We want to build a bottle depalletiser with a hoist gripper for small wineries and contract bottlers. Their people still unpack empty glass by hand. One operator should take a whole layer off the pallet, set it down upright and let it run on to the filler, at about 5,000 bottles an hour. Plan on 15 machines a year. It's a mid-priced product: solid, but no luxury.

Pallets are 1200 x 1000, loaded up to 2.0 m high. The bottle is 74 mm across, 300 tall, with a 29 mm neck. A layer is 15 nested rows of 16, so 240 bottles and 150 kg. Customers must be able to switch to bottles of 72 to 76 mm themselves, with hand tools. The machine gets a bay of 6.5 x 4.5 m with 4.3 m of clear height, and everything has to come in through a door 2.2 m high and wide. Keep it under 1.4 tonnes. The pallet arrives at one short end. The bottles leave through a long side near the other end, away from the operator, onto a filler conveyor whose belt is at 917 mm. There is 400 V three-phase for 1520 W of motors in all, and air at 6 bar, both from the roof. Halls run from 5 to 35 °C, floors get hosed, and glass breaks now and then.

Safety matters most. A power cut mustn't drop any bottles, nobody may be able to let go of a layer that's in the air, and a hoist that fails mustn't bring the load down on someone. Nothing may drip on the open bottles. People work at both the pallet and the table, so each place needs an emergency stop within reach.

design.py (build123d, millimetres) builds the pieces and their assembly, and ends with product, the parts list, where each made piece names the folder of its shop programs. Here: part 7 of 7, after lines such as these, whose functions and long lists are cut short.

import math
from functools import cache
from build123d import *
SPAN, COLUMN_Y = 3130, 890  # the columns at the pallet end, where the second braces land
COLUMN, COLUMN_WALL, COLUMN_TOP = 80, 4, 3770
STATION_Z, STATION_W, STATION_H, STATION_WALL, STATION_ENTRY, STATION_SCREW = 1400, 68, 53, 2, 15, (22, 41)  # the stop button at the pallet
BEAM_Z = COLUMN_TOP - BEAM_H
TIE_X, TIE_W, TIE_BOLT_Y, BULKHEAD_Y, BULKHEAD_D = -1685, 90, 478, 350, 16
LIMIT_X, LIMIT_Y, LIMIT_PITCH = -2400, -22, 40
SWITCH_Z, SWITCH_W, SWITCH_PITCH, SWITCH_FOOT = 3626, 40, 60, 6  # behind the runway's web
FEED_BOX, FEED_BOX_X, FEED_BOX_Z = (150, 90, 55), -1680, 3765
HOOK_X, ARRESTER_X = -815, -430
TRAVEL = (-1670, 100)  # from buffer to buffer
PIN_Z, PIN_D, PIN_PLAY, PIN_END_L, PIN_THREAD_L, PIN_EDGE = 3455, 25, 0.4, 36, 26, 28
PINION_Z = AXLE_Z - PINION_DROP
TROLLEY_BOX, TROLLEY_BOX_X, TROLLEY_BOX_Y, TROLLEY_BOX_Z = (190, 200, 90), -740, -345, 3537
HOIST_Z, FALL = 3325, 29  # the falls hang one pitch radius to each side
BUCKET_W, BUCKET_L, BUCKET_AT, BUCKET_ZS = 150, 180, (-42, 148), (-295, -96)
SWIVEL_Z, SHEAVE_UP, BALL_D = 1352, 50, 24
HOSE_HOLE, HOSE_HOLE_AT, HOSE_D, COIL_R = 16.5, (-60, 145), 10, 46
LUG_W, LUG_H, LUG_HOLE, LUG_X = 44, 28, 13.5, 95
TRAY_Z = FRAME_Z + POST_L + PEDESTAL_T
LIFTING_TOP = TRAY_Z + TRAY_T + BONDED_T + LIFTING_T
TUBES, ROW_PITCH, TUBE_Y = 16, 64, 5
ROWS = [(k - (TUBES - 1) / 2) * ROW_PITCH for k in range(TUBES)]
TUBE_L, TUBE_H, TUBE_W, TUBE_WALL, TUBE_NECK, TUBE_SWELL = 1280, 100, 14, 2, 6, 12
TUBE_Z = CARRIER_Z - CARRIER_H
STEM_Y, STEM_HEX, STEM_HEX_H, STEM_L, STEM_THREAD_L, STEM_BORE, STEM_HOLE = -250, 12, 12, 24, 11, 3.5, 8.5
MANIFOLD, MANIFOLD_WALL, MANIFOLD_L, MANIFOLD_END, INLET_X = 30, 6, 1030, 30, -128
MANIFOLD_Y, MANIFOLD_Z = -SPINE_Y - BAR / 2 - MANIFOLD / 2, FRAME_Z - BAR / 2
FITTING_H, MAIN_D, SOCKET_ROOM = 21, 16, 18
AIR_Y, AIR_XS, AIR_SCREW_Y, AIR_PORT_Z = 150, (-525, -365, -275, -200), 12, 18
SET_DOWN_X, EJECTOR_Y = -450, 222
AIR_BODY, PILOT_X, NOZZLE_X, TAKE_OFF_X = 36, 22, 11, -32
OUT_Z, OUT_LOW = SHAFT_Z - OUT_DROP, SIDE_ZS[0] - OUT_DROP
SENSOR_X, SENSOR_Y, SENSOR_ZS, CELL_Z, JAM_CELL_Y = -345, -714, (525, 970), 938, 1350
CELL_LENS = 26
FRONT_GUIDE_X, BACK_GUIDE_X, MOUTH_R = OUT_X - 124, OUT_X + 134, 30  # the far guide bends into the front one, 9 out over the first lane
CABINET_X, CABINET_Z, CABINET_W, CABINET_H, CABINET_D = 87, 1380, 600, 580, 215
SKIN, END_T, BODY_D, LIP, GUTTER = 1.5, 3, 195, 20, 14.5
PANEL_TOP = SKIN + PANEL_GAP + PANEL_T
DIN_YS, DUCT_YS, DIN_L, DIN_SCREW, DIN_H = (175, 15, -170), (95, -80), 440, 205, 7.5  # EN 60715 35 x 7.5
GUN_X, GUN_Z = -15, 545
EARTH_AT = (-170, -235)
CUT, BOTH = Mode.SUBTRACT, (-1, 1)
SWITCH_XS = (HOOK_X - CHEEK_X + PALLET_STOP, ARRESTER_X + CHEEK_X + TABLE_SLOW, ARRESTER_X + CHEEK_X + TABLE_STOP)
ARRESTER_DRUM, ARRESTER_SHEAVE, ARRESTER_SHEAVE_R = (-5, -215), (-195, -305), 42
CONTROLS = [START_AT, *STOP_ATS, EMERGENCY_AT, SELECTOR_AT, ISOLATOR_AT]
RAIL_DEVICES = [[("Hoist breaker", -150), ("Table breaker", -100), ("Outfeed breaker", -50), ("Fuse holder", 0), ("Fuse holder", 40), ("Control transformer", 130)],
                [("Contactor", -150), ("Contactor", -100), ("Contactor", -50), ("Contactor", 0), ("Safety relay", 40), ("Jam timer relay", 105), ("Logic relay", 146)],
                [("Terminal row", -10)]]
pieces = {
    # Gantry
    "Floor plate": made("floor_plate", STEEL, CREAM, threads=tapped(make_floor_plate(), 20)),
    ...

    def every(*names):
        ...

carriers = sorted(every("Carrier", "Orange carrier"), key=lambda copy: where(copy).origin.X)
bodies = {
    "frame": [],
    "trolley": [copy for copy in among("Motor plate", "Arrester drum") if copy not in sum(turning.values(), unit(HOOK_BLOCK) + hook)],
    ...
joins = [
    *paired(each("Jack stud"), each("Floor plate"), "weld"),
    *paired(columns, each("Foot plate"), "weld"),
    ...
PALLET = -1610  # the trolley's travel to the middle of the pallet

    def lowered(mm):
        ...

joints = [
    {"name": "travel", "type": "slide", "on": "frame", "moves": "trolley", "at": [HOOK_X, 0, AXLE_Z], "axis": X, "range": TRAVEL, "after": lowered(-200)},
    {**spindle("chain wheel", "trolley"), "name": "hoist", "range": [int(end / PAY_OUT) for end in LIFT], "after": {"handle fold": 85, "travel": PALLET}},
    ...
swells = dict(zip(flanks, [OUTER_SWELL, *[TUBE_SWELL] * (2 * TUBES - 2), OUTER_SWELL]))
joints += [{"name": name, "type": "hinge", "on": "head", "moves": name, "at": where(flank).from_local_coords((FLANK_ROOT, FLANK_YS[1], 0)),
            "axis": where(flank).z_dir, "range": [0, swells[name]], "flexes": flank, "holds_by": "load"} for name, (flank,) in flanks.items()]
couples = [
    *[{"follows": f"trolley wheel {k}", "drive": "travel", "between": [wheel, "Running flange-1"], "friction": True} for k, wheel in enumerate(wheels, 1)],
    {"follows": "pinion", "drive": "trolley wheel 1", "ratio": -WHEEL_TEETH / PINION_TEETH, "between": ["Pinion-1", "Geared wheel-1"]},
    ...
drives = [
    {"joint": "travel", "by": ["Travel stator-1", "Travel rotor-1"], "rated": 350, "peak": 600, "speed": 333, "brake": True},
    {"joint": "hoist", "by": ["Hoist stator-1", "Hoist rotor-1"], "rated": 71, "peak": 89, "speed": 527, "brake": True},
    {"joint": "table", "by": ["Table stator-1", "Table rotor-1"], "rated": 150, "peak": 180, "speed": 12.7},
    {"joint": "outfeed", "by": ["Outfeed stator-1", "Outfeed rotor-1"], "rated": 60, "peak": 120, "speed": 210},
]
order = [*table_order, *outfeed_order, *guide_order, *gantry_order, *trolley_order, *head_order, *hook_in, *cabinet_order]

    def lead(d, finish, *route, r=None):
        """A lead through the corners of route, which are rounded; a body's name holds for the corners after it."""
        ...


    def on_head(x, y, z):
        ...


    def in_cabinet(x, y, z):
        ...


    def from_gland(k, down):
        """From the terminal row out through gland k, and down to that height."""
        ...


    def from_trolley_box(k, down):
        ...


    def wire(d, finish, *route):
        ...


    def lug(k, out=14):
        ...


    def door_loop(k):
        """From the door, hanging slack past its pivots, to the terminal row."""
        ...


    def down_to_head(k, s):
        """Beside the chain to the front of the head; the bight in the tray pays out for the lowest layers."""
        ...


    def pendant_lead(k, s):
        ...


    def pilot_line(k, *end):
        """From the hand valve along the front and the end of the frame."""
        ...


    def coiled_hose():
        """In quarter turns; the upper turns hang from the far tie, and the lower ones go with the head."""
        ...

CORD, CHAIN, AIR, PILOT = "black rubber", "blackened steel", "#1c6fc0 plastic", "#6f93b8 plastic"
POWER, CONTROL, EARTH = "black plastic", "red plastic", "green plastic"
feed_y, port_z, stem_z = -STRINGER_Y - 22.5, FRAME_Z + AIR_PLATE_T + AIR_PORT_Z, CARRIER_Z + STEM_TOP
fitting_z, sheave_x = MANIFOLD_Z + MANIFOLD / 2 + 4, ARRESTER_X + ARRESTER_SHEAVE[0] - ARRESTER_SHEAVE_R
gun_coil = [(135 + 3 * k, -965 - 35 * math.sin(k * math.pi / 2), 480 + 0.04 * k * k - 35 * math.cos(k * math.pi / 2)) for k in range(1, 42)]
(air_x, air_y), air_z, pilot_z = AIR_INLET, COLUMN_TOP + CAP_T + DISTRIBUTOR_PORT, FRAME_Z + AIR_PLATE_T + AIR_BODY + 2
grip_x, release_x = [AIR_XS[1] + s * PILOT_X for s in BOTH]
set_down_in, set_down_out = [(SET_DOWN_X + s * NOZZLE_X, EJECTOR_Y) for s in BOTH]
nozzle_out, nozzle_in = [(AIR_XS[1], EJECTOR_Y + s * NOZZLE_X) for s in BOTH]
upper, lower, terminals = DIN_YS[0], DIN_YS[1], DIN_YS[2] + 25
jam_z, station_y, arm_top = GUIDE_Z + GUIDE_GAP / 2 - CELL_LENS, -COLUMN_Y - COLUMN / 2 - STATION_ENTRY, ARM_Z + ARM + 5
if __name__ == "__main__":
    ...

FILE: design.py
    # Supply rails
    #   400 V 3~ 50 Hz, fused at 10 A in the building: mains lead 5 x 2.5, terminals, isolator, two main contactors in series (Contactor-1 and -4), three motor breakers.
    #   48 V AC, 2 A, from the control transformer, with a fuse holder on each side: safety relay, logic relay, contactor coils, buttons.
    #   48 V AC, 1 A, from the hoist's own transformer: pendants, pressure switch, set-down valve, travel sensor, limit switches.
    #   Earth: terminals to panel, cabinet and door; straps from cabinet to gantry, table and cross conveyor; a core in each motor's lead.
    #   Air, 6 bar, 5 m3/h, filtered and shut off in the building: distributor, blow gun, coiled hose, hand valve, regulator.
    #   Air, 0.4 bar, from the regulator: check valve, grip valve, relief valve (0.5 bar), pressure switch, manifold, tubes (45 litres in 7 s).
    # Loads
    #   Hoist motor 0.75 kW, 2.1 A (8 A starting), brake, limit and load switch: Hoist breaker, feed 12 x 1, loop 14 x 1, trolley box, hoist control board.
    #   Travel motor 0.15 kW, 0.6 A, and brake: the same feed, trolley box, travel inverter board.
    #   Table motor 0.25 kW, 0.8 A: Table breaker, Contactor-2, lead 4 x 1.5. Outfeed motor 0.37 kW, 1.1 A: Outfeed breaker, Contactor-3, lead 4 x 1.5.
    #   Pendants (up and down; forward and back): trolley box, then the hoist and inverter boards.
    #   Travel sensor and three limit switches: feed box, loop, trolley box, inverter. At each end one slows the trolley to 5 m/min and the next stops it
    #     short of the buffers. The inverter's ramps of 0.8 s ask 170 N of the wheels, which slip at 220.
    #   Pressure switch: trolley box, hoist board; it bars lifting between 0.05 and 0.35 bar, while the tubes are part full.
    #   Hand valve: one way pilots the grip valve open; the other, through the set-down valve, pilots it to exhaust and drives the ejector.
    #   Logic relay: holds Contactor-2 off while the trolley is at the table and a cam of the hoist's limit switch finds the head less than 450 up.
    #   Emergency stops on the door and on the column by the pallet: two channels into the safety relay, which drops both main contactors
    #     and so all four drives; the brakes close and the tubes stay full.
    cables = [
        lead(15, CHAIN, "trolley", (HOOK_X, FALL, HOIST_Z), "hook block", (HOOK_X, FALL, SWIVEL_Z + SHEAVE_UP + 25)),
        lead(15, CHAIN, "trolley", (HOOK_X, -FALL, HOIST_Z - 86), "hook block", (HOOK_X, -FALL, SWIVEL_Z + SHEAVE_UP + 25)),
        lead(15, CHAIN, "trolley", (HOOK_X, 3 * FALL, HOIST_Z - 25), (HOOK_X, 3 * FALL, HOIST_Z + BUCKET_ZS[0] + 20)),
        lead(5, "steel", "trolley", (sheave_x, 0, PIN_Z + ARRESTER_SHEAVE[1]), "head", on_head(LUG_X, 0, LIFTING_TOP + LUG_H + 100)),
        # mains, feed and loop
        lead(12, CORD, *from_gland(3, 930), (47, -908, 930), (47, -908, COLUMN_TOP + 220)),
        lead(12, CORD, *from_gland(2, 640), (47, -870, 640), (47, -870, 3850), (-160, -600, 3850), (-320, feed_y, FEED_BOX_Z - 15),
             (FEED_BOX_X + 40, feed_y, FEED_BOX_Z - 15)),
        lead(13, CORD, "frame", (FEED_BOX_X - 40, feed_y, FEED_BOX_Z - 15), (-1840, feed_y, FEED_BOX_Z - 15), (-1810, -545, 3620), (-1590, -505, 3370),
             (-1360, -470, 3120), "trolley", (-1130, -440, 3200), (-950, -400, 3400), (-925, -385, TROLLEY_BOX_Z - 10), (-790, -385, TROLLEY_BOX_Z - 10), r=70),
        lead(8, CORD, "frame", (FEED_BOX_X + 62, feed_y, FEED_BOX_Z + 20), (-1530, feed_y, FEED_BOX_Z + 20), (-1530, feed_y, 3850), (-1530, -400, 3850),
             (-1530, -34, BEAM_Z + 8), (LIMIT_X + 80, -34, BEAM_Z + 6), (LIMIT_X + 80, LIMIT_Y, BEAM_Z + 115), (LIMIT_X + 12, LIMIT_Y, BEAM_Z + 115)),
        # limit switches and the stop button at the pallet
        lead(6, CORD, "frame", (SWITCH_XS[0] + SWITCH_W / 2, 55, SWITCH_Z), (LIMIT_X, 55, SWITCH_Z), (LIMIT_X, 55, BEAM_Z + 115), (LIMIT_X, LIMIT_Y + 18, BEAM_Z + 115)),
        lead(6, CORD, "frame", (SWITCH_XS[2] - SWITCH_W / 2, 25, SWITCH_Z), (SWITCH_XS[1] + SWITCH_W / 2, 25, SWITCH_Z)),
        lead(8, CORD, "frame", (SWITCH_XS[1] - SWITCH_W / 2, 25, SWITCH_Z), (-1400, 25, SWITCH_Z), (-1560, 60, SWITCH_Z), (-1560, 60, BEAM_Z + 20),
             (-1560, -34, BEAM_Z + 20), (-1560, -400, 3880), (FEED_BOX_X + 40, feed_y, 3880), (FEED_BOX_X + 40, feed_y, FEED_BOX_Z + 30)),
        lead(7, CORD, *from_gland(6, 980), (47, -922, 980), (47, -922, arm_top - 70), (47, station_y, arm_top), (-70, station_y, arm_top), (-150, -COLUMN_Y, arm_top),
             (220 - SPAN, -COLUMN_Y, arm_top), (130 - SPAN, station_y, arm_top), (50 - SPAN, station_y, arm_top), (50 - SPAN, station_y, STATION_Z + 240),
             (-SPAN, station_y, STATION_Z + 140), (-SPAN, station_y, STATION_Z + 20)),
        # on the trolley and down to the head
        lead(12, "grey rubber", *from_trolley_box(1, 3100), (HOOK_X + 60, -155, 3100), (HOOK_X + 60, -155, HOIST_Z - 40), r=90),
        lead(10, CORD, *from_trolley_box(4, 3340), (-735, -266, 3340), (-735, -266, PINION_Z + 102), (HOOK_X - 27, -266, PINION_Z + 102)),
        pendant_lead(0, -1),
        pendant_lead(3, 1),
        lead(5, CORD, *down_to_head(2, 0), on_head(-40, -650, 1203), on_head(AIR_XS[3] + 8, -330, 1203), on_head(AIR_XS[3] + 8, AIR_Y - 14, port_z + 30), r=70),
        lead(5, CORD, "head", on_head(AIR_XS[3], AIR_Y + 14, port_z + 30), on_head(AIR_XS[3], EJECTOR_Y + 35, port_z + 30),
             on_head(SET_DOWN_X, EJECTOR_Y + 35, port_z + 50), on_head(SET_DOWN_X, EJECTOR_Y + 35, pilot_z - 2)),
        # conveyors
        lead(11, CORD, *from_gland(5, 730), (420, -690, 715), (800, -684, 745), (1250, -690, 712), (1372, -688, 712), (1372, -688, 1170),
             (1372, -708, 1250), (1440, -708, 1250), r=40),
        lead(11, CORD, *from_gland(4, 700), (420, -705, 700), (800, -698, 730), (1250, -704, 692), (1620, -700, 680), (1620, 2050, 560),
             (2019, 2050, OUT_Z - 180), (2019, 2148, OUT_Z - 180), r=70),
        lead(7, "grey rubber", *from_gland(0, 700), (-60, -990, 430), (-210, -850, 450), (-345, -785, 690), (SENSOR_X - CELL_LENS, -790, CELL_Z),
             (SENSOR_X - CELL_LENS, SENSOR_Y - 36, CELL_Z), r=130),
        lead(7, "grey rubber", *from_gland(1, 600), (90, -960, 600), (420, -718, 688), (800, -710, 716), (1250, -716, 678), (1640, -712, 660),
             (1640, JAM_CELL_Y, 660), (2060, JAM_CELL_Y, 660), (2060, JAM_CELL_Y, jam_z), (BACK_GUIDE_X + 36, JAM_CELL_Y, jam_z)),
        # in the cabinet
        wire(5, POWER, (-165, lower + 39, 68), (-165, 76, 68), (-165, 76, 130), (-15, 76, 130), (-15, 76, 68), (-15, lower + 39, 68)),
        wire(5, POWER, (-15, lower - 39, 68), (-15, -48, 68), (-15, -48, 110), (-198, -48, 110), (-198, 90, 68), (-198, 250, 68), (-165, 250, 68), (-165, upper + 45, 68)),
        wire(5, POWER, (-140, upper - 45, 68), (-140, 105, 68), (-140, 75, 120), (-140, -60, 120), (-122, -120, 56), (-122, terminals, 56)),
        *[wire(5, POWER, (x - 45, upper + 45, 68), (x - 45, 245, 68), (x - 5, 245, 68), (x - 5, upper + 45, 68)) for _, x in RAIL_DEVICES[0][1:3]],
        *[wire(5, POWER, (x, upper - 45, 68), (x, lower + 39, 68)) for _, x in RAIL_DEVICES[0][1:3]],
        *[wire(d, finish, (x + off, lower - 39, 70), (x + off + 30, -110, 70), (x + off + 40, terminals, 56))
          for _, x in RAIL_DEVICES[1][:3] for d, finish, off in ((5, POWER, 0), (3, CONTROL, 17))],
        wire(3, POWER, (80, terminals, 56), (80, -110, 68), (80, 102, 68), (0, 102, 68), (0, upper - 40, 58)),
        wire(3, POWER, (0, upper + 40, 50), (0, 258, 50), (140, 258, 50), (140, upper + 48, 50)),
        wire(3, CONTROL, (120, upper + 48, 50), (120, 250, 50), (40, 250, 50), (40, upper + 40, 50)),
        wire(3, CONTROL, (40, upper - 40, 58), (40, 115, 76), (40, lower + 50, 76)),
        *[wire(3, CONTROL, (x, lower - half, 68), (x, -55, 68), (end, -110, 68), (end, terminals, 56))
          for (_, x), half, end in zip(RAIL_DEVICES[1][3:], (39, 50, 45, 45), (30, 54, 90, 102))],
        *[wire(d, finish, "door", (x, y - 20, 180), (x, y - 48, 180), (x - 40, y - 48, 140), (-195 - 8 * k, -20, 150), *door_loop(k))
          for k, ((x, y), (d, finish)) in enumerate(zip(CONTROLS, [(4, CONTROL)] * 5 + [(7, POWER)]))],
        # earth
        wire(4, EARTH, (-125, DIN_YS[2] - 25, 40), (-125, EARTH_AT[1], 36), (*EARTH_AT, PANEL_TOP + 4)),
        lead(5, EARTH, "frame", in_cabinet(-125, DIN_YS[2] - 25, 55), in_cabinet(-125, -225, 55), lug(1, 55), lug(1)),
        wire(5, EARTH, "door", (-200, -74, CABINET_D - SKIN - 5), (-200, -100, CABINET_D - SKIN - 5), *door_loop(7)[1:]),
        lead(5, EARTH, "frame", lug(2), lug(3, 130), lug(3)),
        lead(5, EARTH, "frame", lug(4), lug(4, 70), lug(5, 70), lug(5)),
        lead(5, EARTH, "frame", lug(6), lug(7, 92), lug(7)),
        # air at 6 bar
        lead(20, AIR, "frame", (air_x, air_y, COLUMN_TOP + 220), (air_x, air_y, air_z + 6)),
        lead(HOSE_D, AIR, "frame", (air_x, air_y + 8, air_z), (air_x, -780, air_z), (air_x, -700, 3830), (air_x, BULKHEAD_Y, 3830),
             (-300, BULKHEAD_Y + 125, 3818), (TIE_X + 200, BULKHEAD_Y + 125, 3818), (TIE_X, BULKHEAD_Y, 3830), (TIE_X, BULKHEAD_Y, BEAM_Z + 5)),
        lead(8, AIR, "frame", (air_x + 8, air_y, air_z), (68, air_y, air_z), (68, air_y, 1040), (270, -1000, 980), *gun_coil[::-1], (138, -1005, 415),
             (GUN_X + 153.5, -945, GUN_Z - 137), (GUN_X + 109.5, -945, GUN_Z - 104)),
        coiled_hose(),
        lead(HOSE_D, CORD, "head", on_head(*HOSE_HOLE_AT, TRAY_Z - 10), on_head(*HOSE_HOLE_AT, 1150), on_head(-130, 310, 1150), on_head(-610, 310, port_z),
             on_head(-610, AIR_Y, port_z), on_head(AIR_XS[0] + TAKE_OFF_X, AIR_Y, port_z)),
        pilot_line(0, (-622, 40, port_z), (AIR_XS[0] + TAKE_OFF_X, 80, port_z), (AIR_XS[0] + TAKE_OFF_X, AIR_Y - 10, port_z)),
        *[pilot_line(k, (-600, 60, 1190), (x, 80, 1222), (x, y, 1235), (x, y, pilot_z)) for k, (x, y) in zip(BOTH, ((grip_x, AIR_Y), set_down_in))],
        *[lead(6, PILOT, "head", on_head(*a, pilot_z), on_head(*a, 1222), on_head(*b, 1222), on_head(*b, pilot_z))
          for a, b in ((set_down_out, nozzle_in), (nozzle_out, (release_x, AIR_Y)))],
        # air at 0.4 bar
        lead(MAIN_D, CORD, "head", on_head(AIR_XS[1], AIR_Y + 15, port_z), on_head(AIR_XS[1], EJECTOR_Y - 15, port_z)),
        *[lead(MAIN_D, CORD, "head", on_head(a + 15, AIR_Y, port_z), on_head(b - 15, AIR_Y, port_z)) for a, b in zip(AIR_XS, AIR_XS[1:])],
        lead(MAIN_D, CORD, "head", on_head(AIR_XS[3] + 10, AIR_Y, port_z), on_head(INLET_X, AIR_Y, port_z), on_head(INLET_X, MANIFOLD_Y + 10, port_z), r=48),
        *[lead(8, "#b9bcc4 plastic", "head", on_head(x, MANIFOLD_Y, fitting_z), on_head(x, MANIFOLD_Y, 1208), on_head(x, STEM_Y, 1195),
               on_head(x, STEM_Y, stem_z), r=54) for x in ROWS],
    ]

    product = {
        "name": "Bottle depalletiser with hoist gripper",
        "yearly": 15,
        "pieces": pieces,
        "bodies": bodies,
        "joins": joins,
        "joints": joints,
        "stops": [{"joint": "travel", "at": TRAVEL[0], "between": ["Motor plate-1", "Buffer-1"]},
                  {"joint": "travel", "at": TRAVEL[1], "between": ["Trolley plate-2", "Buffer-3"]},
                  {"joint": "handle fold", "at": 0, "between": ["Handle drop-1", "Handle arm-1"]}],
        "couples": couples,
        "drives": drives,
        "tools": [{"on": "Carrier-7", "at": [HOOK_X, TUBE_Y, TUBE_Z - TUBE_H / 2], "payload_kg": 150}],
        "cables": cables,
        "order": order,
        "show": [
            {"move": lowered(-900), "seconds": 1},
            {"move": {"travel": PALLET, "swivel": 15}, "seconds": 1.2},
            {"move": {**lowered(400), "swivel": 0, "handle fold": 70}, "seconds": 1.2},
            {"move": swells, "seconds": 0.4},
            {"move": {**lowered(-700), "handle fold": 0}, "seconds": 1},
            {"move": {"travel": 0}, "seconds": 1.2},
            {"move": lowered(-170), "seconds": 0.6},
            {"move": dict.fromkeys(swells, 0), "seconds": 0.4},
            {"move": {**lowered(-500), "table": -360, "outfeed": -1440}, "seconds": 1.2},
        ],
        "carries": [{"on": carriers, "newtons": 1500}],
        "stands": False,
        "mounted": every("Floor plate", "Column anchor", "Shoe", "Shoe anchor"),
        "spec": {"grams": 1100000, "volts": 400, "watts": 1520},
    }
